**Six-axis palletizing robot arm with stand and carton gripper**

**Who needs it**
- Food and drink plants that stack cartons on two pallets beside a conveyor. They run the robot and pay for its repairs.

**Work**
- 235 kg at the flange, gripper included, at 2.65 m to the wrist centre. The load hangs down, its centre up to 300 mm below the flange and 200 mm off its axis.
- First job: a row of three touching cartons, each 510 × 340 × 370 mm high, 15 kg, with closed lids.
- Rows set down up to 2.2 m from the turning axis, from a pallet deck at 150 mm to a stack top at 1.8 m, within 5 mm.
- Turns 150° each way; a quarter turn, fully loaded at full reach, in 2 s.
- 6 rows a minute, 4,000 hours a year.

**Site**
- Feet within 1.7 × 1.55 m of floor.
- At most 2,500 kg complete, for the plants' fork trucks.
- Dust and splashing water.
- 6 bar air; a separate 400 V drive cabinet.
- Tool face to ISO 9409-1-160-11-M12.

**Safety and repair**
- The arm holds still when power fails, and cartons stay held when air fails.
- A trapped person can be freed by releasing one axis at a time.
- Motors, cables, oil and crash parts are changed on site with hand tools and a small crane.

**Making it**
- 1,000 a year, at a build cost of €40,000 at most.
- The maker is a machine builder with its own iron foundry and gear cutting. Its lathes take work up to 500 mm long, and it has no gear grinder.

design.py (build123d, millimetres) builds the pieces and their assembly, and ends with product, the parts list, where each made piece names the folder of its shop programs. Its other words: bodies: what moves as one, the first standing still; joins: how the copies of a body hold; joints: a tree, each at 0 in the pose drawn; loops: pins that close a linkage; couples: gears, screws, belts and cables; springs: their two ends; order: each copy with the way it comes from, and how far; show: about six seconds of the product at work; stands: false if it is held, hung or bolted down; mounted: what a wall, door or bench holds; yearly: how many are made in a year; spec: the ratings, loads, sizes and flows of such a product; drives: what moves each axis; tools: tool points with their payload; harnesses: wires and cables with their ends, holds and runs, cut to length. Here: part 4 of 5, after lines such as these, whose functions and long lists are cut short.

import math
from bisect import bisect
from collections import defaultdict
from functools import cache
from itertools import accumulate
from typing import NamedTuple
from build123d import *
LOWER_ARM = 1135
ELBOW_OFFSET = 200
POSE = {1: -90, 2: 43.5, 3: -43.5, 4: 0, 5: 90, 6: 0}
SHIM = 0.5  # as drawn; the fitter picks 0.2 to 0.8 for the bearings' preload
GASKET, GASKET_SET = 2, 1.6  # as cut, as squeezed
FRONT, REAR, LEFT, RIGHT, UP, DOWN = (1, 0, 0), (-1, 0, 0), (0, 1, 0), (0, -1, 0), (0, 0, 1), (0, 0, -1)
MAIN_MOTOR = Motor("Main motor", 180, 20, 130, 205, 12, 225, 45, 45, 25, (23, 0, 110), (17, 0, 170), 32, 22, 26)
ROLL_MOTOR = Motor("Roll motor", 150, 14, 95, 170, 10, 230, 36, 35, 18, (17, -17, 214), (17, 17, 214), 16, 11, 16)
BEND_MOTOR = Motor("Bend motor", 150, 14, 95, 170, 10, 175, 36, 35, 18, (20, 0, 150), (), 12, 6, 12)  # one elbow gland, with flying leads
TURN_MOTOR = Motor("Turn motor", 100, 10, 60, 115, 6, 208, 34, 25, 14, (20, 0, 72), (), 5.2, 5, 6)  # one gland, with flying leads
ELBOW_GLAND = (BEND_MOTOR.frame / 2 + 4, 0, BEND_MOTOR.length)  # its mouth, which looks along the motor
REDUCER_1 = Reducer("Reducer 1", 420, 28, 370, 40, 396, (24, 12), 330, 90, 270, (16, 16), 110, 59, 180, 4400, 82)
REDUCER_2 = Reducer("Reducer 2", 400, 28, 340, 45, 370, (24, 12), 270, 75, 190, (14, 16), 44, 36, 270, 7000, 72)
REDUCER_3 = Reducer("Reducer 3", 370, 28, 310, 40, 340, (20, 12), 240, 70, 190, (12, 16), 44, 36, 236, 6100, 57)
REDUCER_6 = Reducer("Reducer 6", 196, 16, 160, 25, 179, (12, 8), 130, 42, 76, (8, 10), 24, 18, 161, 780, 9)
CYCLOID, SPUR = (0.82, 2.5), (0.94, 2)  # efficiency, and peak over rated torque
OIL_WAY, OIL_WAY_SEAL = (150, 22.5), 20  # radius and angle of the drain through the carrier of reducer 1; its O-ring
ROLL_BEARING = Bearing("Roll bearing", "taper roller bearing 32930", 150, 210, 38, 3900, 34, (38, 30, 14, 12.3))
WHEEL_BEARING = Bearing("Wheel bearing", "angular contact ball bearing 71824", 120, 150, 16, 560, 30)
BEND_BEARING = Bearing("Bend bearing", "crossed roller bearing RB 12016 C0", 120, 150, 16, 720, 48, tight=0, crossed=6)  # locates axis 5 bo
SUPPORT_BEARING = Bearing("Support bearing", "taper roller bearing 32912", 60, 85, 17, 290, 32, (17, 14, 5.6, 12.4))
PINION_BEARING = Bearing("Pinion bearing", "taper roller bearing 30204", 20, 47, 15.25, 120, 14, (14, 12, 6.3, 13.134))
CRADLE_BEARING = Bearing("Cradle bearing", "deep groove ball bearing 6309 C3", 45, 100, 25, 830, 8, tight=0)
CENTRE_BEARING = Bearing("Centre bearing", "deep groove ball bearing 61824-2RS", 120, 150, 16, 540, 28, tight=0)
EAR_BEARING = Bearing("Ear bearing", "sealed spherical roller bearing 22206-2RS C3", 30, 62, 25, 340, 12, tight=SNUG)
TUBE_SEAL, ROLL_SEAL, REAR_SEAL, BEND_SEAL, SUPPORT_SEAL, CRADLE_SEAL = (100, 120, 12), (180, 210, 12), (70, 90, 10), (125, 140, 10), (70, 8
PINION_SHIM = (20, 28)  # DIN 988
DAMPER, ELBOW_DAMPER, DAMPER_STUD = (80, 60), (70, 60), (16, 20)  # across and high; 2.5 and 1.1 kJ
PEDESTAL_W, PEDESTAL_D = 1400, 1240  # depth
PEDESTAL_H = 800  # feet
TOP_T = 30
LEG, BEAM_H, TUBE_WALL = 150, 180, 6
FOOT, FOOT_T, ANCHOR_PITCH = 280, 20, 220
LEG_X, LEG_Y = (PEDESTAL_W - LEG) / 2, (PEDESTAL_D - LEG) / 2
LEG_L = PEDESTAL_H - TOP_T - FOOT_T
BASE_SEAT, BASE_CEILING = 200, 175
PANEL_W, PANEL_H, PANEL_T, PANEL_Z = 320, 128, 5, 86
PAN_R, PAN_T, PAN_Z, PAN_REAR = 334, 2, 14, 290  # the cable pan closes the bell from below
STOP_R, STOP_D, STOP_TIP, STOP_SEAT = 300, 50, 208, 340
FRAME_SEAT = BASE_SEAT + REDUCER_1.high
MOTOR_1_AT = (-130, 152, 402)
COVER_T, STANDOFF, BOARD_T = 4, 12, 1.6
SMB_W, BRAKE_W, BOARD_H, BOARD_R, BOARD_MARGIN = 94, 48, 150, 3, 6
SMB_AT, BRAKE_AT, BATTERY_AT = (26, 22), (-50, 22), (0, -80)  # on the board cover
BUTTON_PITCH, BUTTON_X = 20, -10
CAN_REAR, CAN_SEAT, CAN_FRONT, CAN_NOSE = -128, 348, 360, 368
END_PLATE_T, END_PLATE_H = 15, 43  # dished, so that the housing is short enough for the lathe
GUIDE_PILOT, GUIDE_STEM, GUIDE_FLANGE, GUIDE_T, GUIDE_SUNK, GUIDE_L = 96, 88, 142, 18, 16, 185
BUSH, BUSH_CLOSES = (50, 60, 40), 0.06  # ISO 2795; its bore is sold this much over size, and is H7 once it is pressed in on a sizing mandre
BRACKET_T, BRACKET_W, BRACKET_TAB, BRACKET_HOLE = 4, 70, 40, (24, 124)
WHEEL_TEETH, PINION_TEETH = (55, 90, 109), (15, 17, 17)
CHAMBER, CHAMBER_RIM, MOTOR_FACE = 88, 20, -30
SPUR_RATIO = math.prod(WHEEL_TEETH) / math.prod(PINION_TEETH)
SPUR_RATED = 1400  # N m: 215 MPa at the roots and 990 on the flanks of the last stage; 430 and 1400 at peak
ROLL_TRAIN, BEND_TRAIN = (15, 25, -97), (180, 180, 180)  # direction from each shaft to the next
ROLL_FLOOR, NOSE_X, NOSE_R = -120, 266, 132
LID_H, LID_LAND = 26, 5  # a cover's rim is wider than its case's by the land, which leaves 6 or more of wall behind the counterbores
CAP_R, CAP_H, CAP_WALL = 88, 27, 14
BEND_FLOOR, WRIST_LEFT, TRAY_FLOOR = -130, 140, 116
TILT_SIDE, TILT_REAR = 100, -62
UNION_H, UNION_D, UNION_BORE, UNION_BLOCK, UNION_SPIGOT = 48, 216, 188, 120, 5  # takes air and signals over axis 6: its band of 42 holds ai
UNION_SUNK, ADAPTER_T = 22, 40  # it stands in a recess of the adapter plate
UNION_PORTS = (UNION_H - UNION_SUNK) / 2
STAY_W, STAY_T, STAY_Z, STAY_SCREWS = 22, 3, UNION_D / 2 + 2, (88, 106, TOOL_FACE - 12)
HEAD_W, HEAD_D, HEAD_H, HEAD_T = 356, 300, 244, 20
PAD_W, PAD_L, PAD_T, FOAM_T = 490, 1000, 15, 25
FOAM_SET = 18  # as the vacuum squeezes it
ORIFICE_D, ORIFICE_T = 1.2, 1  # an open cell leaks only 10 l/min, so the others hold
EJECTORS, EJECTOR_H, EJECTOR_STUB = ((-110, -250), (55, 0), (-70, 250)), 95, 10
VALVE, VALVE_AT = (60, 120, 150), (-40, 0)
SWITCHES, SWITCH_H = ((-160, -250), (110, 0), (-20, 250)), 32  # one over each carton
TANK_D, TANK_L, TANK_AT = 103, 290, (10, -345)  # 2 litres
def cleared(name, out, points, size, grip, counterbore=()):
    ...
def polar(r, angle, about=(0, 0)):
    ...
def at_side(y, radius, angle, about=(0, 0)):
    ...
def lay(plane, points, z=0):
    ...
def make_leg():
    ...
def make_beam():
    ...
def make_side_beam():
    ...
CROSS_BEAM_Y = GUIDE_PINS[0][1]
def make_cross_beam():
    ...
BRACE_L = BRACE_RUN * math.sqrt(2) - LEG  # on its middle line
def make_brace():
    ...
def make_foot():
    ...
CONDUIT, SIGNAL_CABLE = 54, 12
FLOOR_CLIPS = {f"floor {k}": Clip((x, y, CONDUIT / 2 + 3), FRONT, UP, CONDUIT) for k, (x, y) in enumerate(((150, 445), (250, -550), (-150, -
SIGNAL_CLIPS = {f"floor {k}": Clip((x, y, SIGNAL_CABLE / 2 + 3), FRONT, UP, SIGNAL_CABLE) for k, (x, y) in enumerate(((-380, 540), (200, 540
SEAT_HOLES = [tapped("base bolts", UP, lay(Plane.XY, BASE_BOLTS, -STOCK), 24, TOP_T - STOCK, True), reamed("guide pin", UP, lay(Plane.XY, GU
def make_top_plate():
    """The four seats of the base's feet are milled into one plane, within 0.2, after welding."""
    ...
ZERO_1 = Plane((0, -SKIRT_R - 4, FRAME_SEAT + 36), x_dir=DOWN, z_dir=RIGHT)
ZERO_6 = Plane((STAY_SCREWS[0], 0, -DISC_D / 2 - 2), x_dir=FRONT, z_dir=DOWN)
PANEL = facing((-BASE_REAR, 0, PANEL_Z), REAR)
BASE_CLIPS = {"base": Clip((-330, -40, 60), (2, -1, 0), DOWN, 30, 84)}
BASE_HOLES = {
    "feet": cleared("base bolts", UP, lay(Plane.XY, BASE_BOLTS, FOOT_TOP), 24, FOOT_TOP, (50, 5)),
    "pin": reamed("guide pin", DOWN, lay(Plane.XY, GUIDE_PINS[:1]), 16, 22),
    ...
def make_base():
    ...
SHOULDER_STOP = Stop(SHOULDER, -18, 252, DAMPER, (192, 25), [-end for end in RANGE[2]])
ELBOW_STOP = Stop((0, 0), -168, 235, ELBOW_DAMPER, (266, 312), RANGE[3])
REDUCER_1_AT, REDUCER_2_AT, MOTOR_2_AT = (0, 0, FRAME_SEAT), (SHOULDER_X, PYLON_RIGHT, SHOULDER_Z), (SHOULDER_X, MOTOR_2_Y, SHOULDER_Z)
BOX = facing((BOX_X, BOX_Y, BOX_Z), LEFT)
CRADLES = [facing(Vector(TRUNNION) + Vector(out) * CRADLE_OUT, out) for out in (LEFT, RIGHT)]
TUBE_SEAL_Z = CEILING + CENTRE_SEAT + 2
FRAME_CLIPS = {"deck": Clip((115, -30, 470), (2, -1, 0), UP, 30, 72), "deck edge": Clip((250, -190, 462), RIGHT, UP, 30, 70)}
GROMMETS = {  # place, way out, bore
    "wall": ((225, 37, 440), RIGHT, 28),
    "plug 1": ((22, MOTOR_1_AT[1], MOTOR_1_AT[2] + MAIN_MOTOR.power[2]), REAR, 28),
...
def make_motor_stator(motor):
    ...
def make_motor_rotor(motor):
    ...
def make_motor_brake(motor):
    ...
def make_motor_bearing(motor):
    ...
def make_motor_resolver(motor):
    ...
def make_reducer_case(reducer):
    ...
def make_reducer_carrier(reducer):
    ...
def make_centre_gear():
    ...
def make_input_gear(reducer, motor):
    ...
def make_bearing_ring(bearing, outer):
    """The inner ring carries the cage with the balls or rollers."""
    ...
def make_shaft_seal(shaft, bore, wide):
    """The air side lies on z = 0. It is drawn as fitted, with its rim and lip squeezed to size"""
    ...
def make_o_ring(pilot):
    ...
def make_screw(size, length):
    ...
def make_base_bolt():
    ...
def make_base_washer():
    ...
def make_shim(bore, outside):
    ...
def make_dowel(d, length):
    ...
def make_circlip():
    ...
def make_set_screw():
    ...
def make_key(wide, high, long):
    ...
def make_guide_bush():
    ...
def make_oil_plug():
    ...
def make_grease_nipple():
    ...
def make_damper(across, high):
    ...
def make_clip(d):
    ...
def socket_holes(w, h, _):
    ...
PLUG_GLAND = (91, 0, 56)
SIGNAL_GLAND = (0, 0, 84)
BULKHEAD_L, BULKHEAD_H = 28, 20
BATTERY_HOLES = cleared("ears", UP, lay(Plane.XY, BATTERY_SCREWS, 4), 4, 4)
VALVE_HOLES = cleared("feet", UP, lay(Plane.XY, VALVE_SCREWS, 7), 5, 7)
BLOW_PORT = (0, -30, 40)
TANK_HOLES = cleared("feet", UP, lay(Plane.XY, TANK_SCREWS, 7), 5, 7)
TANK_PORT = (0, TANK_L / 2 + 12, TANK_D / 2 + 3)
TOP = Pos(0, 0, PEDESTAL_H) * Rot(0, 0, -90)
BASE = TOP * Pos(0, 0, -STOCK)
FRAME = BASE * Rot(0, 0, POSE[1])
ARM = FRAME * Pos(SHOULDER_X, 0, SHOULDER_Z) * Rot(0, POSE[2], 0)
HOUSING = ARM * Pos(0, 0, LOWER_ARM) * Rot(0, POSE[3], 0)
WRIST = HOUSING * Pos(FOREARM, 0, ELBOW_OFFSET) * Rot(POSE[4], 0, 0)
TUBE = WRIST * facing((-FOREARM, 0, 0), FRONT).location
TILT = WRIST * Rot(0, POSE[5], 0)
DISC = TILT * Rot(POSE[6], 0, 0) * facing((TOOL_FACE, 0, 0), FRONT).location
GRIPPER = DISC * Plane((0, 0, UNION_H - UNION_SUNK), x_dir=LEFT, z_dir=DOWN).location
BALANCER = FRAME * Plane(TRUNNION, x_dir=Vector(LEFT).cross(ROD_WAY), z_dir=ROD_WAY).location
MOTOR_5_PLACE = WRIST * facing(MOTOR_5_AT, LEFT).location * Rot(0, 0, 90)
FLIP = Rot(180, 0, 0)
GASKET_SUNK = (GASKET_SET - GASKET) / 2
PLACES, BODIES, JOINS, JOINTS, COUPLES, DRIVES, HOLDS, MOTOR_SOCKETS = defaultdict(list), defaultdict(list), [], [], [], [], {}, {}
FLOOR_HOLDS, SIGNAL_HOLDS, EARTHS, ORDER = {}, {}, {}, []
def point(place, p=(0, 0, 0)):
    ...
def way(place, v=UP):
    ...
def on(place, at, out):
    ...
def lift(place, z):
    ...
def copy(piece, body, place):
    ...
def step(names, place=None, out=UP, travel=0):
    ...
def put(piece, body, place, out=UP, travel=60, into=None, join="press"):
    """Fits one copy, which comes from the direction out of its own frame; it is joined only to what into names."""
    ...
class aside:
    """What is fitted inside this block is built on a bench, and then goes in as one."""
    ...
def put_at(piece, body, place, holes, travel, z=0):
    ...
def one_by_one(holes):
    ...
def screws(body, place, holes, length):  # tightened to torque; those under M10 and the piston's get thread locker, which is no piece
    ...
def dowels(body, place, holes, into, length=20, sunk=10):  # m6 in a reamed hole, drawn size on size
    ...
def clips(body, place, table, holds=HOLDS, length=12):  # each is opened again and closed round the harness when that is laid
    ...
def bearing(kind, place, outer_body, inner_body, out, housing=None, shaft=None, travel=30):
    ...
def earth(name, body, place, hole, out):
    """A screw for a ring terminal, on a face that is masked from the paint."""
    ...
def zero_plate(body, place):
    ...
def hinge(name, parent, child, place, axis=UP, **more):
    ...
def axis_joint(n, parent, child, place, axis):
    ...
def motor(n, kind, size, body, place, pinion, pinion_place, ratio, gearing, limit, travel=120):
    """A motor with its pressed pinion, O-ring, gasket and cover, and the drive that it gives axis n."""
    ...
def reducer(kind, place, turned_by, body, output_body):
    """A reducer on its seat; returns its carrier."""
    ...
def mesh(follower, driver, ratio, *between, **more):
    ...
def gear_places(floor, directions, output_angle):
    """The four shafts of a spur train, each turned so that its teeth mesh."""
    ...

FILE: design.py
def floor_cups(body, places, case, floor, directions):
    """The sleeves and bearing cups of the fast and the slow shaft, in the floor of the gear chamber."""
    for k in (2, 1):
        ring = put("Eccentric sleeve", body, lift(floor * sleeve_places(directions)[k - 1], -PINION_BEARING.wide), UP, CHAMBER + 20, case)
        put("Pinion bearing outer", body, lift(places[k], -PINION_BEARING.wide), UP, CHAMBER + 20, ring)


def spur_train(n, body, places, case, output_wheel, cover, cover_holes, floor, pins, link, directions):
    """The two pinion shafts of axis n with their wheels and cones, and the cover with its cups; returns the fast wheel and the cover."""
    gears, low, high = {}, Pos(0, 0, -PINION_BEARING.wide), Pos(0, 0, CHAMBER + PINION_BEARING.wide) * FLIP
    with aside(f"pinion shafts {n}", floor, UP, CHAMBER + 32):  # lowered in mesh, as the slow wheel doesn't pass the fast shaft's upper cone
        for speed, place, hub, side in (("Fast", places[2], FAST_HUB, DOWN), ("Slow", places[1], SLOW_HUB, UP)):
            shaft = f"{speed.lower()} shaft {n}"
            with aside(shaft, floor, (*polar(-1, directions[1]), 0), 30):  # each is pressed together on an anvil
                pinion = put(speed + " pinion", shaft, place)
                put(hub.key, shaft, place * Pos(hub.seat / 2 - hub.sunk, 0, hub.z), FRONT, 12, pinion)
                gears[speed] = pinion, put(speed + " wheel", shaft, place, side, 50, pinion)
                put("Pinion shim", shaft, lift(place, CHAMBER - SHIM), travel=20)
                for end in (low, high):
                    put("Pinion bearing inner", shaft, place * end, DOWN, 30, pinion)
            hinge(shaft, body, shaft, place)
    mesh(f"slow shaft {n}", f"axis {n}", WHEEL_TEETH[0] / PINION_TEETH[0], gears["Slow"][0], output_wheel)
    mesh(f"fast shaft {n}", f"slow shaft {n}", -WHEEL_TEETH[1] / PINION_TEETH[1], gears["Fast"][0], gears["Slow"][1])
    dowels(body, link, pins, case, sunk=12)
    with aside(cover.lower(), floor, UP, 60):  # flange sealant keeps the oil in, here and at the output wheel's hub and screws
        lid = put(cover, body, lift(floor, CHAMBER))
        for sleeve, place in zip(sleeve_places(directions), places[1:]):
            ring = put("Eccentric sleeve", body, lift(floor * sleeve, CHAMBER), DOWN, 20, lid)
            put("Pinion bearing outer", body, place * high, UP, 20, ring)
    screws(body, lift(floor, CHAMBER), cover_holes["screws"], 25)
    put_at("Oil plug", body, lift(floor, CHAMBER), cover_holes["oil"], 20)
    return gears["Fast"][1], lid


def geared_motor(n, kind, body, place, pinion_place, fast_wheel, travel):
    pinion = motor(n, kind, "Medium", body, place, "Motor pinion", pinion_place, SPUR_RATIO, SPUR, SPUR_RATED, travel)
    mesh(f"rotor {n}", f"fast shaft {n}", WHEEL_TEETH[2] / PINION_TEETH[2], pinion, fast_wheel)


def weld_pedestal():
    """Fillet welds, MAG; the frame is built upside down on its top plate, and stress-relieved before its seats are milled."""
    under = PEDESTAL_H - TOP_T
    sides = [(Rot(0, 0, 90 * k), *((LEG_Y, LEG_X, "Side beam") if k % 2 else (LEG_X, LEG_Y, "Beam"))) for k in range(4)]
    top = put("Top plate", "base", TOP)
    legs = [put("Leg", "base", side * Pos(x, -y, FOOT_T + LEG_L / 2) * Rot(0, 90, 0), FRONT, 30, top, "weld") for side, x, y, _ in sides]
    beams = [put(piece, "base", side * Pos(0, -y, under - BEAM_H / 2), DOWN, LEG_L, [top, legs[k], legs[k - 1]], "weld") for k, (side, _, y, piece) in enumerate(sides)]
    for turn in (0, 180):
        put("Cross beam", "base", TOP * Rot(0, 0, turn) * Pos(0, CROSS_BEAM_Y, -TOP_T - BEAM_H / 2), DOWN, 200, [top, beams[0], beams[2]], "weld")
    middle = BRACE_L / math.sqrt(8)
    for k, (side, x, y, _) in enumerate(sides):
        for leg, turn in ((legs[k], 0), (legs[k - 1], 180)):
            place = side * Pos(0, -y, under - BEAM_H - middle) * Rot(0, 0, turn) * Pos(x - LEG / 2 - middle, 0, 0) * Rot(0, 45, 0)
            put("Brace", "base", place, DOWN, 40, [leg, beams[k]], "weld")
        put("Foot", "base", side * Pos(x, -y, 0), DOWN, 30, legs[k], "weld")
    dowels("base", TOP, SEAT_HOLES[1], top, 40, 20)


def build_axis_1():
    with aside("turret", BASE, UP, 60):
        frame = put("Frame", "frame", FRAME)
        put("Tube seal", "frame", lift(FRAME, TUBE_SEAL_Z + TUBE_SEAL[2]) * FLIP, UP, 120, frame)
        carrier = reducer(REDUCER_1, on(FRAME, REDUCER_1_AT, DOWN), POSE[1], "frame", "base")
        with aside("centre tube", BASE, DOWN, 220):
            put("Centre tube", "base", lift(BASE, BASE_SEAT))
            put(f"O-ring {REDUCER_1.bore}", "base", lift(BASE, BASE_SEAT + TUBE_COLLAR / 2), UP, TUBE_L)
            put("Tube liner", "base", lift(BASE, BASE_SEAT + TUBE_L), UP, 250, "Centre tube-1")
        put("Stop pin", "frame", FRAME * Pos(STOP_R, 0, STOP_SEAT), DOWN, 70)
        screws("frame", FRAME, FRAME_HOLES["stop pin"], 40)
        put(f"O-ring {OIL_WAY_SEAL}", "base", BASE * Pos(*polar(*OIL_WAY), BASE_SEAT + O_GROOVE[1] / 2), DOWN, 10)
        put("Base", "base", BASE, DOWN, 120)
        put_at("Small oil plug", "base", BASE, BASE_HOLES["drain"], 20)
        screws("base", BASE, BASE_HOLES["reducer"], 50)
        clips("base", BASE, BASE_CLIPS)
        earth("base earth", "base", BASE, BASE_HOLES["earth"], RIGHT)
        put("Cable pan", "base", pan := lift(BASE, PAN_Z - PAN_T), DOWN, 30)
        screws("base", pan, PAN_HOLES, 12)
    for hole in one_by_one(BASE_HOLES["feet"]):
        put_at("Base washer", "base", BASE, hole, 20)
        put_at("Base bolt", "base", BASE, hole, 105, 4)
    axis_joint(1, "base", "frame", FRAME, UP)
    hinge("centre gear", "frame", "centre gear", lift(FRAME, FRAME_SEAT + REDUCER_1.deep))
    place = on(FRAME, MOTOR_1_AT, UP)
    pinion = motor(1, MAIN_MOTOR, "Large", "frame", place, "Input gear 1", place, REDUCER_1.ratio, CYCLOID, REDUCER_1.rated)
    mesh("centre gear", "axis 1", 30, "Centre gear-1", carrier, unit=True)
    mesh("rotor 1", "centre gear", -REDUCER_1.ratio / 30, pinion, "Centre gear-1", unit=True)
    clips("frame", FRAME, FRAME_CLIPS)
    zero_plate("frame", FRAME * ZERO_1.location)
    for port in FRAME_PORTS:
        put_at("Oil plug", "frame", FRAME, port, 22)
    for tap in SHOULDER_STOP.taps:
        put_at("Damper", "frame", FRAME, tap, 22)


def build_axis_2():
    carrier = reducer(REDUCER_2, on(FRAME, REDUCER_2_AT, RIGHT), -POSE[2], "frame", "lower arm")
    put("Lower arm", "lower arm", ARM, RIGHT, 90)
    screws("lower arm", ARM, ARM_HOLES[REDUCER_2.name], 50)
    clips("lower arm", ARM, ARM_CLIPS)
    put_at("Screw M16x20", "lower arm", ARM, ARM_HOLES["front accessory"], 22)
    earth("arm earth", "lower arm", ARM, ARM_HOLES["earth"], DOWN)
    axis_joint(2, "frame", "lower arm", ARM, LEFT)
    place = on(FRAME, MOTOR_2_AT, LEFT) * Rot(0, 0, 90)
    pinion = motor(2, MAIN_MOTOR, "Large", "frame", place, "Input gear 2", place, REDUCER_2.ratio, CYCLOID, REDUCER_2.rated)
    mesh("rotor 2", "axis 2", REDUCER_2.ratio, pinion, carrier, unit=True)


def build_balancer():
    """Closed under a press. Two M16 jack screws of the fitter's kit go through the end plate, push the piston off it, and hold the rod out
    until the ear shaft is in; then they come out, and the end cap shuts their holes."""
    rod, nose, rear = lift(BALANCER, ROD_REAR), lift(BALANCER, GUIDE_SEAT), lift(BALANCER, CAN_REAR) * FLIP
    ear = BALANCER * Plane((0, 0, EAR_DISTANCE), x_dir=UP, z_dir=LEFT).location
    with aside("balancer", BALANCER, DOWN, 110):
        put("Balancer housing", "balancer", BALANCER)
        with aside("guide", nose, UP, GUIDE_L + 10):
            guide = put("Guide sleeve", "balancer", nose)
            put("Guide bush", "balancer", lift(nose, -GUIDE_L), DOWN, 50, guide)
            put("Guide bush", "balancer", lift(nose, GUIDE_T - BUSH[2]), UP, 50, guide)
        screws("balancer", nose, GUIDE_HOLES, 20)
        for spring, (seat, _) in SPRING_ENDS.items():
            put(spring, "balancer", lift(BALANCER, seat), DOWN, 670)
        with aside("piston", rod, DOWN, 670):
            put("Pull rod", "pull rod", rod)
            put("Piston", "pull rod", rod, DOWN)
            put("Screw M20x45", "pull rod", lift(rod, PISTON[0][1]) * FLIP)
        with aside("ear", ear, FRONT, 40):
            bearing(EAR_BEARING, lift(ear, -EAR_BEARING.wide / 2), "pull rod", "lower arm", UP, put("Rod ear", "pull rod", ear), "Ear shaft-1")
            put("Circlip", "pull rod", lift(ear, EAR_BEARING.wide / 2), UP, 12, "Rod ear-1", "snap")
            put("Ear spacer", "lower arm", lift(ear, EAR_BEARING.wide / 2), travel=12)
            put_at("Grease nipple", "pull rod", ear, NIPPLE_HOLE, 10)
        put_at("Set screw", "pull rod", ear, EAR_LOCK, 10)
        put("End plate", "balancer", rear)
        screws("balancer", rear, END_PLATE_HOLES[0], 60)
    for plane, seat in zip(CRADLES, TRUNNION_SEATS):
        cap = FRAME * plane.location
        pin = put("Trunnion pin", "balancer", flange := on(BALANCER, seat.at, seat.out), UP, 90)
        screws("balancer", flange, PIN_HOLES, 20)
        put("Cradle seal", "frame", lift(flange, PIN_COLLAR - 0.5 - CRADLE_SEAL[2]), UP, 55, "Frame-1")
        bearing(CRADLE_BEARING, lift(cap, -CAP_SPIGOT - CRADLE_FLOAT - CRADLE_BEARING.wide), "frame", "balancer", UP, shaft=pin)
        put("Cradle cap", "frame", cap, travel=20)
        screws("frame", cap, CRADLE_CAP_HOLES, 20)
    put("Ear shaft", "lower arm", on(ARM, EAR_SHAFT_AT, RIGHT), travel=125)
    screws("lower arm", on(ARM, EAR_SHAFT_AT, RIGHT), EAR_SHAFT_HOLES, 20)
    put("End cap", "balancer", lift(rear, END_PLATE_H))
    screws("balancer", lift(rear, END_PLATE_H), END_CAP_HOLES, 16)
    hinge("cradle", "frame", "balancer", BALANCER, LEFT)
    JOINTS.append({"name": "balancer stroke", "type": "slide", "on": "balancer", "moves": "pull rod", "at": point(nose), "axis": way(BALANCER)})
    return {"between": ["pull rod", "lower arm"], "at": point(ear), "axis": way(ear)}

def build_axes_3_and_4():
    floor = HOUSING * ROLL_GEARS.location
    places = gear_places(floor, ROLL_TRAIN, -POSE[4])
    with aside("arm housing", HOUSING, LEFT, 90):
        housing = put("Arm housing", "arm housing", HOUSING)
        with aside("roll shaft", TUBE, UP, 390):  # the cone is pressed on by its own face; a tube over the shaft's collar drives the cup home
            shaft = put("Roll shaft", "forearm", TUBE)
            bearing(ROLL_BEARING, lift(TUBE, ROLL_BEARING_X), "arm housing", "forearm", DOWN, housing, shaft, 320)
        put("Roll seal", "arm housing", lift(TUBE, NOSE_X) * FLIP, DOWN, 30, housing)
        dowels("forearm", TUBE, ROLL_SHAFT_HOLES[1], shaft)
        dowels("forearm", TUBE, ROLL_SHAFT_HOLES[3], shaft)
        put("Roll shim", "forearm", lift(TUBE, SHAFT_REAR - SHIM), DOWN, CHAMBER + 40)
        bearing(WHEEL_BEARING, lift(floor, -WHEEL_BEARING.wide), "arm housing", "forearm", UP, housing, "Output wheel-1")
        floor_cups("arm housing", places, housing, floor, ROLL_TRAIN)
        wheel = put("Output wheel", "forearm", places[0], UP, CHAMBER + 42)
        screws("forearm", places[0], OUTPUT_WHEEL_HOLES[0], 70)
        put("Cable tube", "forearm", floor, UP, 60, wheel)
        fast_wheel, lid = spur_train(4, "arm housing", places, housing, wheel, "Roll gear cover", ROLL_COVER_HOLES, floor, HOUSING_HOLES["pins"], HOUSING, ROLL_TRAIN)
        put("Rear seal", "arm housing", lift(floor, CHAMBER + LID_H) * FLIP, DOWN, 20, lid)
        cap = put("Cable cap", "arm housing", lift(floor, CHAMBER + LID_H))
        put("Cable liner", "arm housing", lift(floor, CHAMBER + LID_H + CAP_H), UP, 20, cap)
        screws("arm housing", lift(floor, CHAMBER + LID_H), CABLE_CAP_HOLES, 25)
        carrier = reducer(REDUCER_3, on(HOUSING, REDUCER_3_AT, RIGHT), POSE[3], "arm housing", "lower arm")
        for port in HOUSING_PORTS:
            put_at("Oil plug", "arm housing", HOUSING, port, 20)
        for tap in ELBOW_STOP.taps:
            put_at("Elbow damper", "arm housing", HOUSING, tap, 22)
    screws("lower arm", ARM, ARM_HOLES[REDUCER_3.name], 50)
    axis_joint(3, "lower arm", "arm housing", HOUSING * Pos(*REDUCER_3_AT), LEFT)
    axis_joint(4, "arm housing", "forearm", lift(TUBE, ROLL_BEARING_X), UP)
    place = on(HOUSING, MOTOR_3_AT, LEFT)
    pinion = motor(3, MAIN_MOTOR, "Large", "arm housing", place, "Input gear 3", place, REDUCER_3.ratio, CYCLOID, REDUCER_3.rated, 280)
    mesh("rotor 3", "axis 3", -REDUCER_3.ratio, pinion, carrier, unit=True)
    geared_motor(4, ROLL_MOTOR, "arm housing", on(HOUSING, MOTOR_4_AT, FRONT) * Rot(0, 0, -90), places[3], fast_wheel, 80)
    clips("arm housing", HOUSING, HOUSING_CLIPS)
    for hub, (_, _, rim, z) in zip(("shoulder", "elbow"), HUBS):
        place = on(ARM, (0, rim, z), RIGHT)
        put("Cable bracket", "lower arm", place)
        screws("lower arm", place, BRACKET_HOLES[0], 16)
        clips("lower arm", place, {hub: HUB_CLIP}, length=16)
        put("Lock nut", "lower arm", lift(on(place, HUB_CLIP.hole.points[0], RIGHT), BRACKET_T), travel=12)
    with aside("forearm", TUBE, UP, 420):
        forearm = put("Forearm", "forearm", TUBE)
        put("Roll liner", "forearm", TUBE, DOWN, 60, forearm)
    screws("forearm", TUBE, FOREARM_HOLES["shaft"], 40)
    dowels("forearm", TUBE, FOREARM_HOLES["wrist dowel"], forearm)
    clips("forearm", TUBE, FOREARM_CLIPS)


def build_wrist():
    floor, cover = WRIST * BEND_GEARS.location, WRIST * CABLE_SIDE.location
    places = gear_places(floor, BEND_TRAIN, -POSE[5])
    with aside("wrist", WRIST, FRONT, 40):
        wrist = put("Wrist housing", "forearm", WRIST)
        with aside("tilt housing", WRIST, FRONT, 260):
            tilt = put("Tilt housing", "tilt housing", TILT)
            carrier = reducer(REDUCER_6, on(TILT, REDUCER_6_AT, FRONT), POSE[6], "tilt housing", "tool")
            put("Turning disc", "tool", DISC)
            screws("tool", DISC, DISC_HOLES[0], 25)
            zero_plate("tilt housing", TILT * ZERO_6.location)
            for port in TILT_PORTS:
                put_at("Small oil plug", "tilt housing", TILT, port, 15)
            place = on(TILT, MOTOR_6_AT, REAR)
            pinion = motor(6, TURN_MOTOR, "Small", "tilt housing", place, "Input gear 6", place, REDUCER_6.ratio, CYCLOID, REDUCER_6.rated, 180)
            mesh("rotor 6", "axis 6", -REDUCER_6.ratio, pinion, carrier, unit=True)
            bearing(SUPPORT_BEARING, lift(cover, SUPPORT_END), "tilt housing", "forearm", UP, tilt, "Support shaft-1")
            put("Support seal", "tilt housing", lift(cover, TILT_SIDE - WRIST_LEFT) * FLIP, DOWN, 15, tilt)
        put("Support shim", "forearm", cover, travel=10)
        put("Support shaft", "forearm", cover, travel=70)
        screws("forearm", cover, SUPPORT_HOLES, 20)
        put("Bend seal", "forearm", lift(floor, -BEND_BEARING.wide - 1 - BEND_SEAL[2]), UP, CHAMBER + 32, wrist)
        put("Seal sleeve", "tilt housing", floor, UP, CHAMBER + 37, "Output wheel-2")
        bearing(BEND_BEARING, lift(floor, -BEND_BEARING.wide), "forearm", "tilt housing", UP, shaft="Output wheel-2")
        put("Retaining ring", "forearm", floor)
        put_at("Ring screw", "forearm", floor, RING_HOLES, 18)
        dowels("tilt housing", TILT, TILT_HOLES[3], tilt)
        floor_cups("forearm", places, wrist, floor, BEND_TRAIN)
        wheel = put("Output wheel", "tilt housing", places[0], UP, CHAMBER + 42)
        screws("tilt housing", places[0], OUTPUT_WHEEL_HOLES[0], 70)
        fast_wheel, _ = spur_train(5, "forearm", places, wrist, wheel, "Bend gear cover", BEND_COVER_HOLES, floor, WRIST_HOLES["pins"], WRIST, BEND_TRAIN)
        geared_motor(5, BEND_MOTOR, "forearm", MOTOR_5_PLACE, places[3], fast_wheel, 310)
        clips("forearm", WRIST, WRIST_CLIPS)
        for piece, port in zip(("Air bulkhead", "Tool socket"), TOOL_PORTS):
            put(piece, "forearm", WRIST * port.location)
    for hole in one_by_one(FOREARM_HOLES["wrist"]):
        screws("forearm", TUBE, hole, 40)
    axis_joint(5, "forearm", "tilt housing", WRIST, LEFT)  # the bare arm's range; with this gripper the controller stops at 110 degrees
    axis_joint(6, "tilt housing", "tool", on(TILT, REDUCER_6_AT, FRONT), UP)


PANEL_PLACE = lift(BASE * PANEL.location, GASKET_SET)
PANEL_FACE = lift(PANEL_PLACE, PANEL_T)
BOARD_COVER = lift(FRAME * BOX.location, GASKET_SET)
BATTERY = BOARD_COVER * Pos(*BATTERY_AT) * FLIP


def close_covers():
    put("Connector gasket", "base", lift(BASE * PANEL.location, GASKET_SUNK))
    for name, (at, out, bore) in GROMMETS.items():
        grommet = put(f"Grommet {bore}", "frame", on(FRAME, at, out), UP, 30, "Frame-1")
        if name != "plug 1":
            HOLDS[name] = {"by": grommet, "after": grommet, "at": point(FRAME, at), "along": way(FRAME, out)}
    with aside("connector plate", PANEL_PLACE, UP, 60):
        put("Connector plate", "base", PANEL_PLACE)
        for piece, socket in (("Power socket", POWER_SOCKET), ("Signal socket", SIGNAL_SOCKET)):
            put(piece, "base", PANEL_FACE * Pos(*socket[2]))
            screws("base", PANEL_FACE * Pos(*socket[2]), socket_holes(*socket), 10)
        for piece, at in zip(("Air bulkhead", "Tool socket"), PANEL_PORTS):
            put(piece, "base", PANEL_FACE * Pos(*at))
            put("Panel nut", "base", PANEL_PLACE * Pos(*at) * FLIP, travel=30)
        earth("plate earth", "base", PANEL_PLACE, PANEL_EARTH, FRONT)
    screws("base", PANEL_PLACE, PANEL_HOLES[0], 16)
    put("Power plug", "base", PANEL_FACE * Pos(*POWER_SOCKET[2]))
    put("Signal plug", "base", PANEL_FACE * Pos(*SIGNAL_SOCKET[2]))
    clips("base", TOP, FLOOR_CLIPS, FLOOR_HOLDS)
    clips("base", TOP, SIGNAL_CLIPS, SIGNAL_HOLDS)
    put("Board gasket", "frame", lift(FRAME * BOX.location, GASKET_SUNK))
    with aside("board cover", BOARD_COVER, UP, 60):
        cover = put("Board cover", "frame", BOARD_COVER)
        for board, w, at in (("Measurement board", SMB_W, SMB_AT), ("Brake board", BRAKE_W, BRAKE_AT)):
            back = BOARD_COVER * Pos(*at, COVER_T) * FLIP
            posts = cleared("board", UP, lay(Plane.XY, board_holes(w)), 4, BOARD_T)
            JOINS.extend([post, cover, "press"] for post in put_at("Standoff", "frame", back, posts, 20))
            put(board, "frame", lift(back, STANDOFF))
            screws("frame", lift(back, STANDOFF + BOARD_T), posts, 6)
        put("Battery", "frame", BATTERY)
        screws("frame", BATTERY, BATTERY_HOLES, 8)
        put("Button membrane", "frame", BOARD_COVER * Pos(BRAKE_AT[0] + BUTTON_X, BRAKE_AT[1], COVER_T), UP, 10, cover, "glue")
        put("Button guard", "frame", guard := BOARD_COVER * Pos(GUARD_X, BRAKE_AT[1], COVER_T))
        screws("frame", guard, GUARD_HOLES, 6)
    screws("frame", BOARD_COVER, BOARD_COVER_HOLES[0], 16)
    put("Wrist gasket", "forearm", lift(WRIST * CABLE_SIDE.location, GASKET_SUNK))  # a splash guard, like the connector plate's: both rooms are open elsewhere, and their plugs are sealed
    put("Wrist cover", "forearm", cover := lift(WRIST * CABLE_SIDE.location, GASKET_SET))
    screws("forearm", cover, WRIST_COVER_HOLES, 25)


PAD_TOP = lift(GRIPPER, -HEAD_H)
VALVE_PLACE, TANK_PLACE = PAD_TOP * Pos(*VALVE_AT), PAD_TOP * Pos(*TANK_AT)
EJECTOR_PLACES = [PAD_TOP * Pos(*at) * Rot(0, 0, turn) for at, turn in zip(EJECTORS, (180, 0, 0))]


def fit_gripper():
    pad, union = lift(PAD_TOP, -PAD_T), lift(GRIPPER, -UNION_SUNK)
    dowels("tool", DISC, DISC_HOLES[2], "Turning disc-1", 80, 15)
    step([copy("Union rotor", "tool", union), copy("Union stator", "tilt housing", union)], GRIPPER, DOWN, 80)
    put("Union stay", "tilt housing", lift(TILT, STAY_Z))
    screws("tilt housing", lift(TILT, STAY_Z), STAY_HOLES, 10)
    with aside("gripper head", GRIPPER, DOWN, 50):
        put("Adapter plate", "tool", GRIPPER)
        for y in (HEAD_D / 2, HEAD_T - HEAD_D / 2):
            put("Window plate", "tool", on(GRIPPER, (0, y, -HEAD_T - SIDE_H / 2), RIGHT), RIGHT, 30)
        screws("tool", GRIPPER, ADAPTER_HOLES[1], 25)
    screws("tool", GRIPPER, ADAPTER_HOLES[0], 80)
    with aside("suction plate", GRIPPER, DOWN, 170):
        plate = put("Suction plate", "tool", pad)
        sheet = put("Orifice sheet", "tool", lift(pad, -ORIFICE_T), DOWN, 20, plate, "glue")
        for place in EJECTOR_PLACES:
            put("Ejector", "tool", place, travel=20)
        put("Valve block", "tool", VALVE_PLACE)
        screws("tool", VALVE_PLACE, VALVE_HOLES, 16)
        put_at("Vacuum switch", "tool", pad, PAD_HOLES[3], 15)
    screws("tool", pad, PAD_HOLES[0], 20)
    put("Reservoir", "tool", TANK_PLACE, travel=20)
    screws("tool", TANK_PLACE, TANK_HOLES, 16)
    put("Foam pad", "tool", lift(pad, -ORIFICE_T - FOAM_T), DOWN, 20, sheet, "glue")
    for y in CARTONS_Y:
        put("Carton", "tool", pad * Pos(0, y, -ORIFICE_T - FOAM_SET), DOWN, 20)


weld_pedestal()
build_axis_1()
build_axis_2()
EAR_PIN = build_balancer()
build_axes_3_and_4()
build_wrist()
close_covers()
fit_gripper()


AXES = range(1, 7)
MOTORS = dict(zip(AXES, (MAIN_MOTOR, MAIN_MOTOR, MAIN_MOTOR, ROLL_MOTOR, BEND_MOTOR, TURN_MOTOR)))
BRAKE_AMPS = dict(zip(AXES, (0.9, 0.9, 0.9, 0.6, 0.6, 0.4)))
BUS_PINS, BATTERY_PINS = ["+24V", "GND", "TX+", "TX-", "RX+", "RX-", "PTC0", "PTC6", "SCREEN", None], ["BAT", "GND"]
RESOLVER_HEADERS = ("J2", "J3", "J5")  # two motors on each
BRAKE_SUPPLY_PINS, BRAKE_PINS = ["BRAKES", "RELEASE", "0V", "0V"], [f"BR{n}" for n in AXES] + ["0V"] * 6
TOOL_PINS = ["SUCTION", "TOOL24V", "BLOW", "PRESSURE", "VACUUM1", "VACUUM2", "TOOL0V", "VACUUM3"]
CORE_COLOURS = ["white", "brown", "green", "yellow", "grey", "pink", "blue", "red"]
PHASES = {"U": "brown", "V": "black", "W": "grey", "PE": "green-yellow"}
MOTOR_CABLES = {MAIN_MOTOR: (4, 9.9), ROLL_MOTOR: (1.5, 7.2), BEND_MOTOR: (1, 6.5), TURN_MOTOR: (1, 6.5)}  # mm2, across
TORSION = "torsion robot cable"  # PUR-jacketed, and rated for 360 degrees a metre each way
HOSE, BLOW_HOSE = ({"kind": "PU air hose", "d": d} for d in (8, 6))


def resolver_pins(n):
    return ["EXC", "GND", f"SIN{n}+", f"SIN{n}-", f"COS{n}+", f"COS{n}-", f"PTC{n - 1}", f"PTC{n}", "SCREEN"]


def wire_end(on_copy, by, place, at, out, **more):
    return {"on": on_copy, "by": by, "at": point(place, at), "out": way(place, out), **more}


def breakout(place, at, along):
    return {"at": point(place, at), "along": way(place, along)}


def led(place, *spots):
    return [point(place, p) for p in spots]


def covered(cover, *via):
    return {"via": list(via), "cover": cover}


def signal_cable(start, end, nets, first=1):
    """The ninth net is the screen's drain wire."""
    return {"kind": f"8x0.14 screened {TORSION}, twisted pairs", "d": 5.4, "from": start, "to": end,
            "cores": [[net, str(first + k), str(1 + k), colour, 0.2] for k, (net, colour) in enumerate(zip(nets, CORE_COLOURS + ["black"]))]}


def motor_cables(n):
    """The power cable's screen is clamped all round in the plug's shell, and to the earth bar of the power socket."""
    size, d = MOTOR_CABLES[MOTORS[n]]
    return [{"kind": f"4x{size} screened {TORSION} 600 V, ETFE cores", "d": d, "from": "power", "to": f"power {n}",
             "cores": [[net + str(n) * (net != "PE"), f"PE{n}" if net == "PE" else str(3 * n - 3 + k), str(k), colour, MOTORS[n].amps * (net != "PE")] for k, (net, colour) in enumerate(PHASES.items(), 1)]},
            {"kind": "2x0.5 " + TORSION, "d": 5, "from": "brakes", "to": f"signal {n}", "cores": [[f"BR{n}", str(n), "10", "brown", BRAKE_AMPS[n]], ["0V", str(n + 6), "11", "blue", BRAKE_AMPS[n]]]},
            signal_cable(f"resolvers {(n + 1) // 2}", f"signal {n}", resolver_pins(n), 1 if n % 2 else 10)]


def tool_lines(start, end):
    return [{**HOSE, "from": "air " + start, "to": "air " + end},
            {"kind": "8x0.25 " + TORSION, "d": 6.3, "from": "tool " + start, "to": "tool " + end, "cores": [[net, str(k), str(k), colour, 0.3] for k, (net, colour) in enumerate(zip(TOOL_PINS, CORE_COLOURS), 1)]}]


# The plug pairs of motors 5 and 6 lie in the open under the wrist cover: x and z, and the way from the harness to the motor
INLINE, INLINE_Y = {5: ((-240, -40), (-3, 0, -1)), 6: ((-118, -16), (3, 0, -4))}, {"power": 130, "signal": 160}


def inline_ends(n, side, mates):
    (x, z), along = INLINE[n]
    return {f"{use} {n}": {"by": f"M17 {pins}", "at": point(WRIST, (x, y, z)), "out": way(WRIST, tuple(side * Vector(along))), "body": "forearm", "mates": f"{mates}.{use} {n}", "keyed": "label"}
            for (use, y), pins in zip(INLINE_Y.items(), (4, 12))}


def arm_harness():
    """At axes 1 and 4 the cables lie loose and greased in a braided sleeve, which slides in acetal liners, so that each twists by itself.
    Under axis 1 a bow on the cable pan winds and unwinds, and takes its share of the turn."""
    cables = [signal_cable("signal", "bus", BUS_PINS), *tool_lines("in", "out"),
              {"kind": "4x0.75 " + TORSION, "d": 6.4, "from": "power", "to": "brake supply",
               "cores": [[net, str(18 + k), str(k), *core] for k, (net, *core) in enumerate(zip(BRAKE_SUPPLY_PINS, ("brown", "white", "blue", "black"), (4.3, 0.9, 2.2, 2.2)), 1)]}]
    cables += [cable for n in AXES for cable in motor_cables(n)]
    back = PANEL_FACE * Pos(*POWER_SOCKET[2], -SOCKET_BACK)
    contacts = {**{str(k + 1): point(back, (CONTACT_PITCH * (k // 3 - 3.5), 7 * (k % 3) - 11, 0)) for k in range(22)},
                **{f"PE{k + 1}": point(back, (CONTACT_PITCH * (k - 4), EARTH_BAR_Y, -EARTH_BAR_H)) for k in range(len(AXES) + len(EARTHS))}}
    boards = {"bus": {"board": "Measurement board-1", "ref": "J1"},
              **{f"resolvers {k}": {"board": "Measurement board-1", "ref": ref, "keyed": "coding pin"} for k, ref in enumerate(RESOLVER_HEADERS, 1)},
              "brake supply": {"board": "Brake board-1", "ref": "J1"}, "brakes": {"board": "Brake board-1", "ref": "J2"}}
    return {
        "name": "Arm", "after": "Connector gasket-1",
        # The crimp contacts of the power and signal cables click into their sockets from behind, once the harness is laid.
        "ends": {"power": wire_end("Power socket-1", "ferrule", PANEL_FACE, (*POWER_SOCKET[2], -SOCKET_BACK), DOWN, pins=contacts),
                 "signal": wire_end("Signal socket-1", "ferrule", PANEL_FACE, (*SIGNAL_SOCKET[2], -SOCKET_BACK), DOWN, pitch=4),
                 "air in": wire_end("Air bulkhead-2", "fitting", PANEL_FACE, (*PANEL_PORTS[0], -BULKHEAD_L), DOWN),
                 "tool in": wire_end("Tool socket-2", "M12 8", PANEL_FACE, (*PANEL_PORTS[1], -BULKHEAD_L), DOWN),
                 "air out": wire_end("Air bulkhead-1", "fitting", WRIST * TOOL_PORTS[0].location, (0, 0, -BULKHEAD_L), DOWN),
                 "tool out": wire_end("Tool socket-1", "M12 8", WRIST * TOOL_PORTS[1].location, (0, 0, -BULKHEAD_L), DOWN, exit=way(WRIST, at_side(0, 1, 166))),
                 **boards, **MOTOR_SOCKETS, **inline_ends(5, -1, "Motor 5 leads"), **inline_ends(6, -1, "Motor 6 leads"), **EARTHS},
        "holds": {**{name: hold for name, hold in HOLDS.items() if name != "leads"},
                  "foot": breakout(BASE, (-362, -24, 60), (2, -1, 0)), "fork": breakout(FRAME, (175, -60, 470), (2, -1, 0)), "box": breakout(FRAME, (225, 80, 440), LEFT),
                  "brow": breakout(HOUSING, (240, 172, 225), DOWN), "tray": breakout(WRIST, (-204, 141, 50), FRONT)},
        "runs": [covered("ties", "power", 280, "foot"), ["signal", 270, "foot"], ["air in", 290, "foot"], ["tool in", 250, "foot"],
                 ["base earth", 260, *led(BASE, (-550, 85, 116), (-450, 25, 80)), "foot"], ["plate earth", 290, "foot"], ["shoulder", 140, *led(ARM, (0, -250, 50)), "arm earth"],
                 covered("braid", "foot", 36, "base", 1400, *led(BASE, (-200, -140, 38), (-40, -235, 32), (120, -222, 32), (200, -120, 32), (150, -20, 34), (45, 0, 70), (0, 0, 170), (0, 0, 370)),
                         *led(FRAME, (32, 0, 448)), "deck", 67, "fork"),
                 ["fork", 121, "wall", 43, "box"],
                 *[covered("ties", "box", length, end) for end, length in zip(boards, (215, 190, 190, 198, 205, 210))],
                 ["box", 255, *led(FRAME, (155, 155, 495)), "power 1"],
                 ["box", 275, *led(FRAME, (160, 150, 540)), "box rear", 25, "signal 1"],
                 ["box", 200, *led(FRAME, (215, 190, 458)), "box front", 212, *led(FRAME, (352, 236, 520)), "power 2"],
                 ["box front", 220, *led(FRAME, (345, 265, 530)), "signal 2"],
                 covered("braid", "fork", 165, "deck edge", 590, *led(FRAME, (256, -340, 490), (285, -395, 620), (314, -365, 755)), "shoulder",
                         615, *led(ARM, (5, -195, 35), (40, -170, 220)), "arm low", 235, "arm high", 490, *led(ARM, (40, -280, 930), (4, -305, LOWER_ARM - 30)), "elbow",
                         955, *led(HOUSING, (15, -480, 22), (115, -520, 175), (215, -430, 330), (232, -220, 356)), "nose", 305, *led(HOUSING, (232, 115, 325)), "brow"),
                 ["brow", 280, *led(HOUSING, (240, 170, 70)), "power 3"],
                 ["brow", 290, *led(HOUSING, (230, 215, 70)), "signal 3"],
                 ["brow", 330, *led(HOUSING, (232, 195, 70), (175, 203, 15)), "power 4"],
                 ["brow", 330, *led(HOUSING, (228, 222, 70), (175, 237, 20)), "signal 4"],
                 covered("braid", "brow", 765, *led(HOUSING, (215, 275, 90), (90, 355, 15), (-70, 352, 0)), "case"),
                 covered("braid", "case", 1435, *led(HOUSING, (-250, 150, 10), (-350, 50, 65), (-325, 6, 185), (-255, 0, ELBOW_OFFSET), (0, 0, ELBOW_OFFSET), (290, 0, ELBOW_OFFSET)), "forearm",
                         412, *led(WRIST, (-460, 52, 42), (-396, 95, 66), (-335, 138, 55)), "cheek", 22, "tray"),
                 ["tray", 310, *led(WRIST, (-60, 165, 72), (10, 160, 62), (45, 132, 66)), "air out"],
                 ["tray", 235, *led(WRIST, (-70, 130, 85)), "tool out"],
                 ["tray", 130, *led(WRIST, (-160, 134, 14)), "power 5"], ["tray", 132, *led(WRIST, (-160, 153, 14)), "signal 5"],
                 ["tray", 64, "power 6"], ["tray", 68, "signal 6"]],
        "wires": [["PE", f"power.PE{k}", name + ".1", "4 mm2 flex green-yellow"] for k, name in enumerate(EARTHS, len(AXES) + 1)],
        "cables": cables,
    }


def flying_leads(n, gland, holds, runs):
    """They come with the motor."""
    return {"name": f"Motor {n} leads", "after": "Connector gasket-1", "ends": {"gland": gland, **inline_ends(n, 1, "Arm")}, "holds": holds, "runs": runs,
            "wires": [*[[net + str(n) * (net != "PE"), f"gland.{k}", f"power {n}.{k}", "0.75 mm2 PTFE 600 V " + colour, MOTORS[n].amps * (net != "PE")] for k, (net, colour) in enumerate(PHASES.items(), 1)],
                      *[[net, f"gland.{k + 4}", f"signal {n}.{k}", "0.25 mm2 PTFE " + colour, BRAKE_AMPS[n]] for net, k, colour in ((f"BR{n}", 10, "red"), ("0V", 11, "blue"))]],
            "cables": [signal_cable("gland", f"signal {n}", resolver_pins(n), 5)]}


def motor_5_leads():
    """They rise beside the motor's cover, so the motor is plugged in, and lifts out, from the cover's side."""
    gland = wire_end("Bend motor case-1", "lead", MOTOR_5_PLACE, ELBOW_GLAND, UP, pitch=0.6, row=way(MOTOR_5_PLACE, LEFT))
    return flying_leads(5, gland, {"pair": breakout(lift(MOTOR_5_PLACE, 20), ELBOW_GLAND, UP)}, [["gland", 20, "pair"], ["pair", 64, "power 5"], ["pair", 90, "signal 5"]])


def motor_6_leads():
    """They are threaded through the hollow support shaft as that goes in."""
    gland = wire_end("Turn motor case-1", "lead", on(TILT, MOTOR_6_AT, REAR), socket_mouth(TURN_MOTOR, TURN_MOTOR.power), FRONT, pitch=1)
    return flying_leads(6, gland, {"leads": HOLDS["leads"], "pair": breakout(WRIST, (-27, 138, -82), FRONT)},
                        [["gland", 375, *led(WRIST, (4, 140, 2), (48, 170, 22), (100, 160, -12), (66, 142, -74)), "leads", 22, "pair"], ["pair", 70, "power 6"], ["pair", 74, "signal 6"]])


def battery_lead():
    return {"name": "Battery lead", "after": "Battery-1",
            "ends": {"pack": wire_end("Battery-1", "lead", BATTERY, (0, 0, BATTERY_H), UP), "board": {"board": "Measurement board-1", "ref": "J4"}},
            "runs": [covered("twisted", "pack", 80, "board")],
            "wires": [[net, f"pack.{k}", f"board.{k}", "AWG24 " + colour, 0.05] for k, (net, colour) in enumerate(zip(BATTERY_PINS, ("red", "black")), 1)]}

def wrist_loop():
    air, tool = (WRIST * port.location for port in TOOL_PORTS)
    over = [(140, 135, 150), (195, 175, 60), (160, 225, -100), (70, 275, -255), (8, 255, -272)]
    return [{"name": "Wrist hose", "after": "Union stay-1",
             "ends": {"air wrist": wire_end("Air bulkhead-1", "fitting", air, (0, 0, BULKHEAD_H), UP), "air union": wire_end("Union stator-1", "fitting", GRIPPER, (9, UNION_BLOCK, UNION_PORTS), LEFT)},
             "runs": [covered("yellow spiral", "air wrist", 790, *led(WRIST, *over), "air union")], "cables": tool_lines("wrist", "union")[:1]},
            {"name": "Wrist cable",
             "ends": {"tool wrist": wire_end("Tool socket-1", "M12 8", tool, (0, 0, BULKHEAD_H), UP, exit=way(WRIST, LEFT)), "tool union": wire_end("Union stator-1", "M12 8", GRIPPER, (-9, UNION_BLOCK, UNION_PORTS), LEFT)},
             "runs": [covered("spiral", "tool wrist", 785, *led(WRIST, (85, 200, 140), (165, 215, 50), (135, 245, -100), (48, 290, -255), (-14, 268, -268)), "tool union")], "cables": tool_lines("wrist", "union")[1:]}]


def valve_lines():
    return [{"name": "Valve " + name, "after": "@gripper head", "cables": [line],
             "ends": {line["from"]: wire_end("Union rotor-1", outlet, GRIPPER, (x, 20, -UNION_SUNK - UNION_SPIGOT), DOWN), line["to"]: wire_end("Valve block-1", inlet, VALVE_PLACE, (x, VALVE[1] / 2, 70), LEFT)},
             "runs": [[line["from"], length, *led(GRIPPER, (x - 12, 80, -88), (x - 35, 122, -135)), line["to"]]]}
            for line, (name, length, x, outlet, inlet) in zip(tool_lines("union", "valve"), (("hose", 265, 14, "fitting", "fitting"), ("cable", 230, -14, "lead", "M12 8")))]


def hose(name, kind, port, out, end, length, *spots):
    """From a port of the valve block."""
    return {"name": name, "ends": {"valve": wire_end("Valve block-1", "fitting", VALVE_PLACE, port, out), "far": end},
            "runs": [["valve", length, *led(PAD_TOP, *spots), "far"]], "cables": [{**kind, "from": "valve", "to": "far"}]}


def ejector_hose(k, length, port, out, *spots):
    return hose(f"Ejector hose {k}", HOSE, port, out, wire_end(f"Ejector-{k}", "fitting", EJECTOR_PLACES[k - 1], (0, 0, EJECTOR_H), UP), length, *spots)


def blow_hose(k, length, port, out, *spots):
    return hose(f"Blow-off hose {k}", BLOW_HOSE, port, out, wire_end(f"Ejector-{k}", "fitting", EJECTOR_PLACES[k - 1], BLOW_PORT, RIGHT), length, *spots)


def switch_cable(k, length, port, out, *spots):
    cores = [[net, pin, pin, colour, 0.03] for net, pin, colour in (("TOOL24V", "1", "brown"), ("TOOL0V", "3", "blue"), (f"VACUUM{k}", "4", "black"))]
    return {"name": f"Vacuum switch cable {k}",
            "ends": {"valve": wire_end("Valve block-1", "M8 4", VALVE_PLACE, port, out, keyed="label"), "switch": wire_end(f"Vacuum switch-{k}", "M8 4", PAD_TOP, (*SWITCHES[k - 1], SWITCH_H), UP, keyed="label")},
            "runs": [["valve", length, *led(PAD_TOP, *spots), "switch"]], "cables": [{"kind": "3x0.25 robot cable", "d": 4.3, "from": "valve", "to": "switch", "cores": cores}]}


def floor_cables():
    """From the base, round its front, and down a leg toward the controller. The tool and air lines that go with them are left out"""
    first, second, third, fourth = SIGNAL_HOLDS
    power, signal = ({"by": "open", "at": point(TOP, (-PEDESTAL_D / 2 - 110, y, 30 - PEDESTAL_H)), "out": UP} for y in (-LEG_X, -LEG_X - 60))
    return [{"name": "Floor cable", "holds": FLOOR_HOLDS,
             "ends": {"robot": wire_end("Power socket-1", "heavy-duty", PANEL_FACE * Pos(*POWER_SOCKET[2]), PLUG_GLAND, FRONT, drawn="Power plug-1", amps=40), "controller": power},
             "runs": [covered("yellow conduit 40", "robot", 1040, *led(TOP, (-630, 350, 55), (-400, 440, 30), (-100, 445, 30)), first, 1370, *led(TOP, (390, 380, 35), (460, 180, 70), (470, -80, 35), (460, -380, 40)), second,
                              430, third, 1430, *led(TOP, (-460, -510, 75), (-700, -600, 0)), "controller")],
             "cables": [{"kind": "motor and brake cable, screened, ready-made", "d": 24, "from": "robot", "to": "controller", "amps": MAIN_MOTOR.amps}]},
            {"name": "Signal cable", "holds": SIGNAL_HOLDS,
             "ends": {"robot": wire_end("Signal socket-1", "heavy-duty", PANEL_FACE * Pos(*SIGNAL_SOCKET[2]), SIGNAL_GLAND, UP, drawn="Signal plug-1", amps=10), "controller": signal},
             "runs": [["robot", 1010, *led(TOP, (-830, 60, 70), (-780, 370, 30), (-570, 530, 12)), first, 585, second, 1640, *led(TOP, (470, 470, 8), (570, 180, 8), (575, -200, 8), (520, -540, 8)), third,
                       665, fourth, 1085, *led(TOP, (-640, -675, 15), (-730, -685, -100)), "controller"]],
             "cables": [{"kind": "signal cable, screened, ready-made", "d": SIGNAL_CABLE - 0.5, "from": "robot", "to": "controller", "amps": 0.5}]}]


SIDE = VALVE[0] / 2
HARNESSES = [arm_harness(), motor_5_leads(), motor_6_leads(), battery_lead(), *wrist_loop(), *valve_lines(), *floor_cables(),
             ejector_hose(1, 340, (-SIDE, -20, 78), REAR, (-115, -70, 105), (-100, -150, 155), (-108, -220, 160)),
             ejector_hose(2, 300, (SIDE, -30, 78), FRONT, (60, -70, 90), (70, -70, 160), (58, -20, 160)),
             ejector_hose(3, 345, (-SIDE, 20, 78), REAR, (-115, 70, 105), (-90, 150, 155), (-74, 220, 160)),
             blow_hose(1, 215, (-SIDE, -35, 28), REAR, (-108, -80, 36)),
             blow_hose(2, 190, (0, -VALVE[1] / 2, 28), RIGHT, (-25, -100, 32), (35, -95, 38)),
             blow_hose(3, 220, (-SIDE, 35, 28), REAR, (-105, 75, 36), (-82, 150, 40)),
             switch_cable(1, 305, (-SIDE, -16, 52), REAR, (-132, -55, 62), (-118, -145, 90), (-148, -222, 105)),
             switch_cable(2, 145, (SIDE, 40, 78), FRONT, (65, 36, 100), (102, 10, 98)),
             switch_cable(3, 325, (-SIDE, 16, 52), REAR, (-130, 55, 62), (-85, 145, 85), (-32, 222, 105)),
             hose("Reservoir hose", HOSE, (0, -VALVE[1] / 2, 62), RIGHT, wire_end("Reservoir-1", "fitting", TANK_PLACE, TANK_PORT, LEFT), 145)]


def copies(name, piece):
    return [place * piece for place in PLACES[name]]


if __name__ == "__main__":
    assembly = Compound(children=[
        *copies("Top plate", make_top_plate()),  # Top plate
        *copies("Leg", make_leg()),  # Leg
        *copies("Beam", make_beam()),  # Beam
        *copies("Side beam", make_side_beam()),  # Side beam
        *copies("Cross beam", make_cross_beam()),  # Cross beam
        *copies("Brace", make_brace()),  # Brace
        *copies("Foot", make_foot()),  # Foot
        *copies("Dowel 16x40", make_dowel(16, 40)),  # Dowel 16x40
        *copies("Frame", make_frame()),  # Frame
        *copies("Tube seal", make_shaft_seal(*TUBE_SEAL)),  # Tube seal
        *copies("Reducer 1 case", make_reducer_case(REDUCER_1)),  # Reducer 1 case
        *copies("Reducer 1 carrier", make_reducer_carrier(REDUCER_1)),  # Reducer 1 carrier
        *copies("Centre gear", make_centre_gear()),  # Centre gear
        *copies("Centre bearing outer", make_bearing_ring(CENTRE_BEARING, outer=True)),  # Centre bearing outer
        *copies("Centre bearing inner", make_bearing_ring(CENTRE_BEARING, outer=False)),  # Centre bearing inner
        *copies("O-ring 370", make_o_ring(370)),  # O-ring 370
        *copies("Dowel 8x20", make_dowel(8, 20)),  # Dowel 8x20
        *copies("Screw M12x50", make_screw(12, 50)),  # Screw M12x50
        *copies("Centre tube", make_centre_tube()),  # Centre tube
        *copies("Tube liner", make_tube_liner()),  # Tube liner
        *copies("Cable pan", make_cable_pan()),  # Cable pan
        *copies("O-ring 110", make_o_ring(110)),  # O-ring 110
        *copies("O-ring 20", make_o_ring(20)),  # O-ring 20
        *copies("Stop pin", make_stop_pin()),  # Stop pin
        *copies("Screw M12x40", make_screw(12, 40)),  # Screw M12x40
        *copies("Base", make_base()),  # Base
        *copies("Screw M16x50", make_screw(16, 50)),  # Screw M16x50
        *copies("Screw M6x12", make_screw(6, 12)),  # Screw M6x12
        *copies("Base washer", make_base_washer()),  # Base washer
        *copies("Base bolt", make_base_bolt()),  # Base bolt
        *copies("Main motor case", make_motor_case(MAIN_MOTOR)),  # Main motor case
        *copies("Main motor rotor", make_motor_rotor(MAIN_MOTOR)),  # Main motor rotor
        *copies("Main motor stator", make_motor_stator(MAIN_MOTOR)),  # Main motor stator
        *copies("Main motor brake", make_motor_brake(MAIN_MOTOR)),  # Main motor brake
        *copies("Main motor resolver", make_motor_resolver(MAIN_MOTOR)),  # Main motor resolver
        *copies("Main motor bearing", make_motor_bearing(MAIN_MOTOR)),  # Main motor bearing
        *copies("Input gear 1", make_input_gear(REDUCER_1, MAIN_MOTOR)),  # Input gear 1
        *copies("O-ring 130", make_o_ring(130)),  # O-ring 130
        *copies("Large motor gasket", make_large_motor_gasket()),  # Large motor gasket
        *copies("Large motor cover", make_large_motor_cover()),  # Large motor cover
        *copies("Screw M5x16", make_screw(5, 16)),  # Screw M5x16
        *copies("Screw M12x35", make_screw(12, 35)),  # Screw M12x35
        *copies("Clip 30", make_clip(30)),  # Clip 30
        *copies("Zero plate", make_zero_plate()),  # Zero plate
        *copies("Screw M4x10", make_screw(4, 10)),  # Screw M4x10
        *copies("Oil plug", make_oil_plug()),  # Oil plug
        *copies("Damper", make_damper(*DAMPER)),  # Damper
        *copies("Reducer 2 case", make_reducer_case(REDUCER_2)),  # Reducer 2 case
        *copies("Reducer 2 carrier", make_reducer_carrier(REDUCER_2)),  # Reducer 2 carrier
        *copies("O-ring 340", make_o_ring(340)),  # O-ring 340
        *copies("Lower arm", make_lower_arm()),  # Lower arm
        *copies("Screw M16x20", make_screw(16, 20)),  # Screw M16x20
        *copies("Input gear 2", make_input_gear(REDUCER_2, MAIN_MOTOR)),  # Input gear 2
        *copies("Balancer housing", make_balancer_housing()),  # Balancer housing
        *copies("Guide sleeve", make_guide_sleeve()),  # Guide sleeve
        *copies("Guide bush", make_guide_bush()),  # Guide bush
        *copies("Screw M8x25", make_screw(8, 25)),  # Screw M8x25
        *copies("Outer spring", make_outer_spring()),  # Outer spring
        *copies("Middle spring", make_middle_spring()),  # Middle spring
        *copies("Inner spring", make_inner_spring()),  # Inner spring
        *copies("Core spring", make_core_spring()),  # Core spring
        *copies("Pull rod", make_pull_rod()),  # Pull rod
        *copies("Piston", make_piston()),  # Piston
        *copies("Screw M20x45", make_screw(20, 45)),  # Screw M20x45
        *copies("Rod ear", make_rod_ear()),  # Rod ear
        *copies("Ear bearing outer", make_bearing_ring(EAR_BEARING, outer=True)),  # Ear bearing outer
        *copies("Ear bearing inner", make_bearing_ring(EAR_BEARING, outer=False)),  # Ear bearing inner
        *copies("Circlip", make_circlip()),  # Circlip
        *copies("Ear spacer", make_ear_spacer()),  # Ear spacer
        *copies("Grease nipple", make_grease_nipple()),  # Grease nipple
        *copies("Set screw", make_set_screw()),  # Set screw
        *copies("End plate", make_end_plate()),  # End plate
        *copies("Screw M10x60", make_screw(10, 60)),  # Screw M10x60
        *copies("End cap", make_end_cap()),  # End cap
        *copies("Screw M6x16", make_screw(6, 16)),  # Screw M6x16
        *copies("Trunnion pin", make_trunnion_pin()),  # Trunnion pin
        *copies("Cradle seal", make_shaft_seal(*CRADLE_SEAL)),  # Cradle seal
        *copies("Cradle bearing outer", make_bearing_ring(CRADLE_BEARING, outer=True)),  # Cradle bearing outer
        *copies("Cradle bearing inner", make_bearing_ring(CRADLE_BEARING, outer=False)),  # Cradle bearing inner
        *copies("Cradle cap", make_cradle_cap()),  # Cradle cap
        *copies("Screw M6x20", make_screw(6, 20)),  # Screw M6x20
        *copies("Ear shaft", make_ear_shaft()),  # Ear shaft
        *copies("Arm housing", make_arm_housing()),  # Arm housing
        *copies("Roll bearing outer", make_bearing_ring(ROLL_BEARING, outer=True)),  # Roll bearing outer
        *copies("Roll bearing inner", make_bearing_ring(ROLL_BEARING, outer=False)),  # Roll bearing inner
        *copies("Roll shim", make_roll_shim()),  # Roll shim
        *copies("Roll seal", make_shaft_seal(*ROLL_SEAL)),  # Roll seal
        *copies("Roll shaft", make_roll_shaft()),  # Roll shaft
        *copies("Wheel bearing outer", make_bearing_ring(WHEEL_BEARING, outer=True)),  # Wheel bearing outer
        *copies("Wheel bearing inner", make_bearing_ring(WHEEL_BEARING, outer=False)),  # Wheel bearing inner
        *copies("Eccentric sleeve", make_eccentric_sleeve()),  # Eccentric sleeve
        *copies("Pinion bearing outer", make_bearing_ring(PINION_BEARING, outer=True)),  # Pinion bearing outer
        *copies("Pinion bearing inner", make_bearing_ring(PINION_BEARING, outer=False)),  # Pinion bearing inner
        *copies("Output wheel", make_output_wheel()),  # Output wheel
        *copies("Screw M10x70", make_screw(10, 70)),  # Screw M10x70
        *copies("Cable tube", make_cable_tube()),  # Cable tube
        *copies("Fast pinion", make_fast_pinion()),  # Fast pinion
        *copies("Key", make_key(*FAST_HUB.size)),  # Key
        *copies("Fast wheel", make_fast_wheel()),  # Fast wheel
        *copies("Slow pinion", make_slow_pinion()),  # Slow pinion
        *copies("Slow key", make_key(*SLOW_HUB.size)),  # Slow key
        *copies("Slow wheel", make_slow_wheel()),  # Slow wheel
        *copies("Pinion shim", make_shim(*PINION_SHIM)),  # Pinion shim
        *copies("Roll gear cover", make_roll_gear_cover()),  # Roll gear cover
        *copies("Rear seal", make_shaft_seal(*REAR_SEAL)),  # Rear seal
        *copies("Cable cap", make_cable_cap()),  # Cable cap
        *copies("Cable liner", make_cable_liner()),  # Cable liner
        *copies("Screw M6x25", make_screw(6, 25)),  # Screw M6x25
        *copies("Reducer 3 case", make_reducer_case(REDUCER_3)),  # Reducer 3 case
        *copies("Reducer 3 carrier", make_reducer_carrier(REDUCER_3)),  # Reducer 3 carrier
        *copies("Elbow damper", make_damper(*ELBOW_DAMPER)),  # Elbow damper
        *copies("O-ring 310", make_o_ring(310)),  # O-ring 310
        *copies("Input gear 3", make_input_gear(REDUCER_3, MAIN_MOTOR)),  # Input gear 3
        *copies("Roll motor case", make_motor_case(ROLL_MOTOR)),  # Roll motor case
        *copies("Roll motor rotor", make_motor_rotor(ROLL_MOTOR)),  # Roll motor rotor
        *copies("Roll motor stator", make_motor_stator(ROLL_MOTOR)),  # Roll motor stator
        *copies("Roll motor brake", make_motor_brake(ROLL_MOTOR)),  # Roll motor brake
        *copies("Roll motor resolver", make_motor_resolver(ROLL_MOTOR)),  # Roll motor resolver
        *copies("Roll motor bearing", make_motor_bearing(ROLL_MOTOR)),  # Roll motor bearing
        *copies("Motor pinion", make_motor_pinion()),  # Motor pinion
        *copies("O-ring 95", make_o_ring(95)),  # O-ring 95
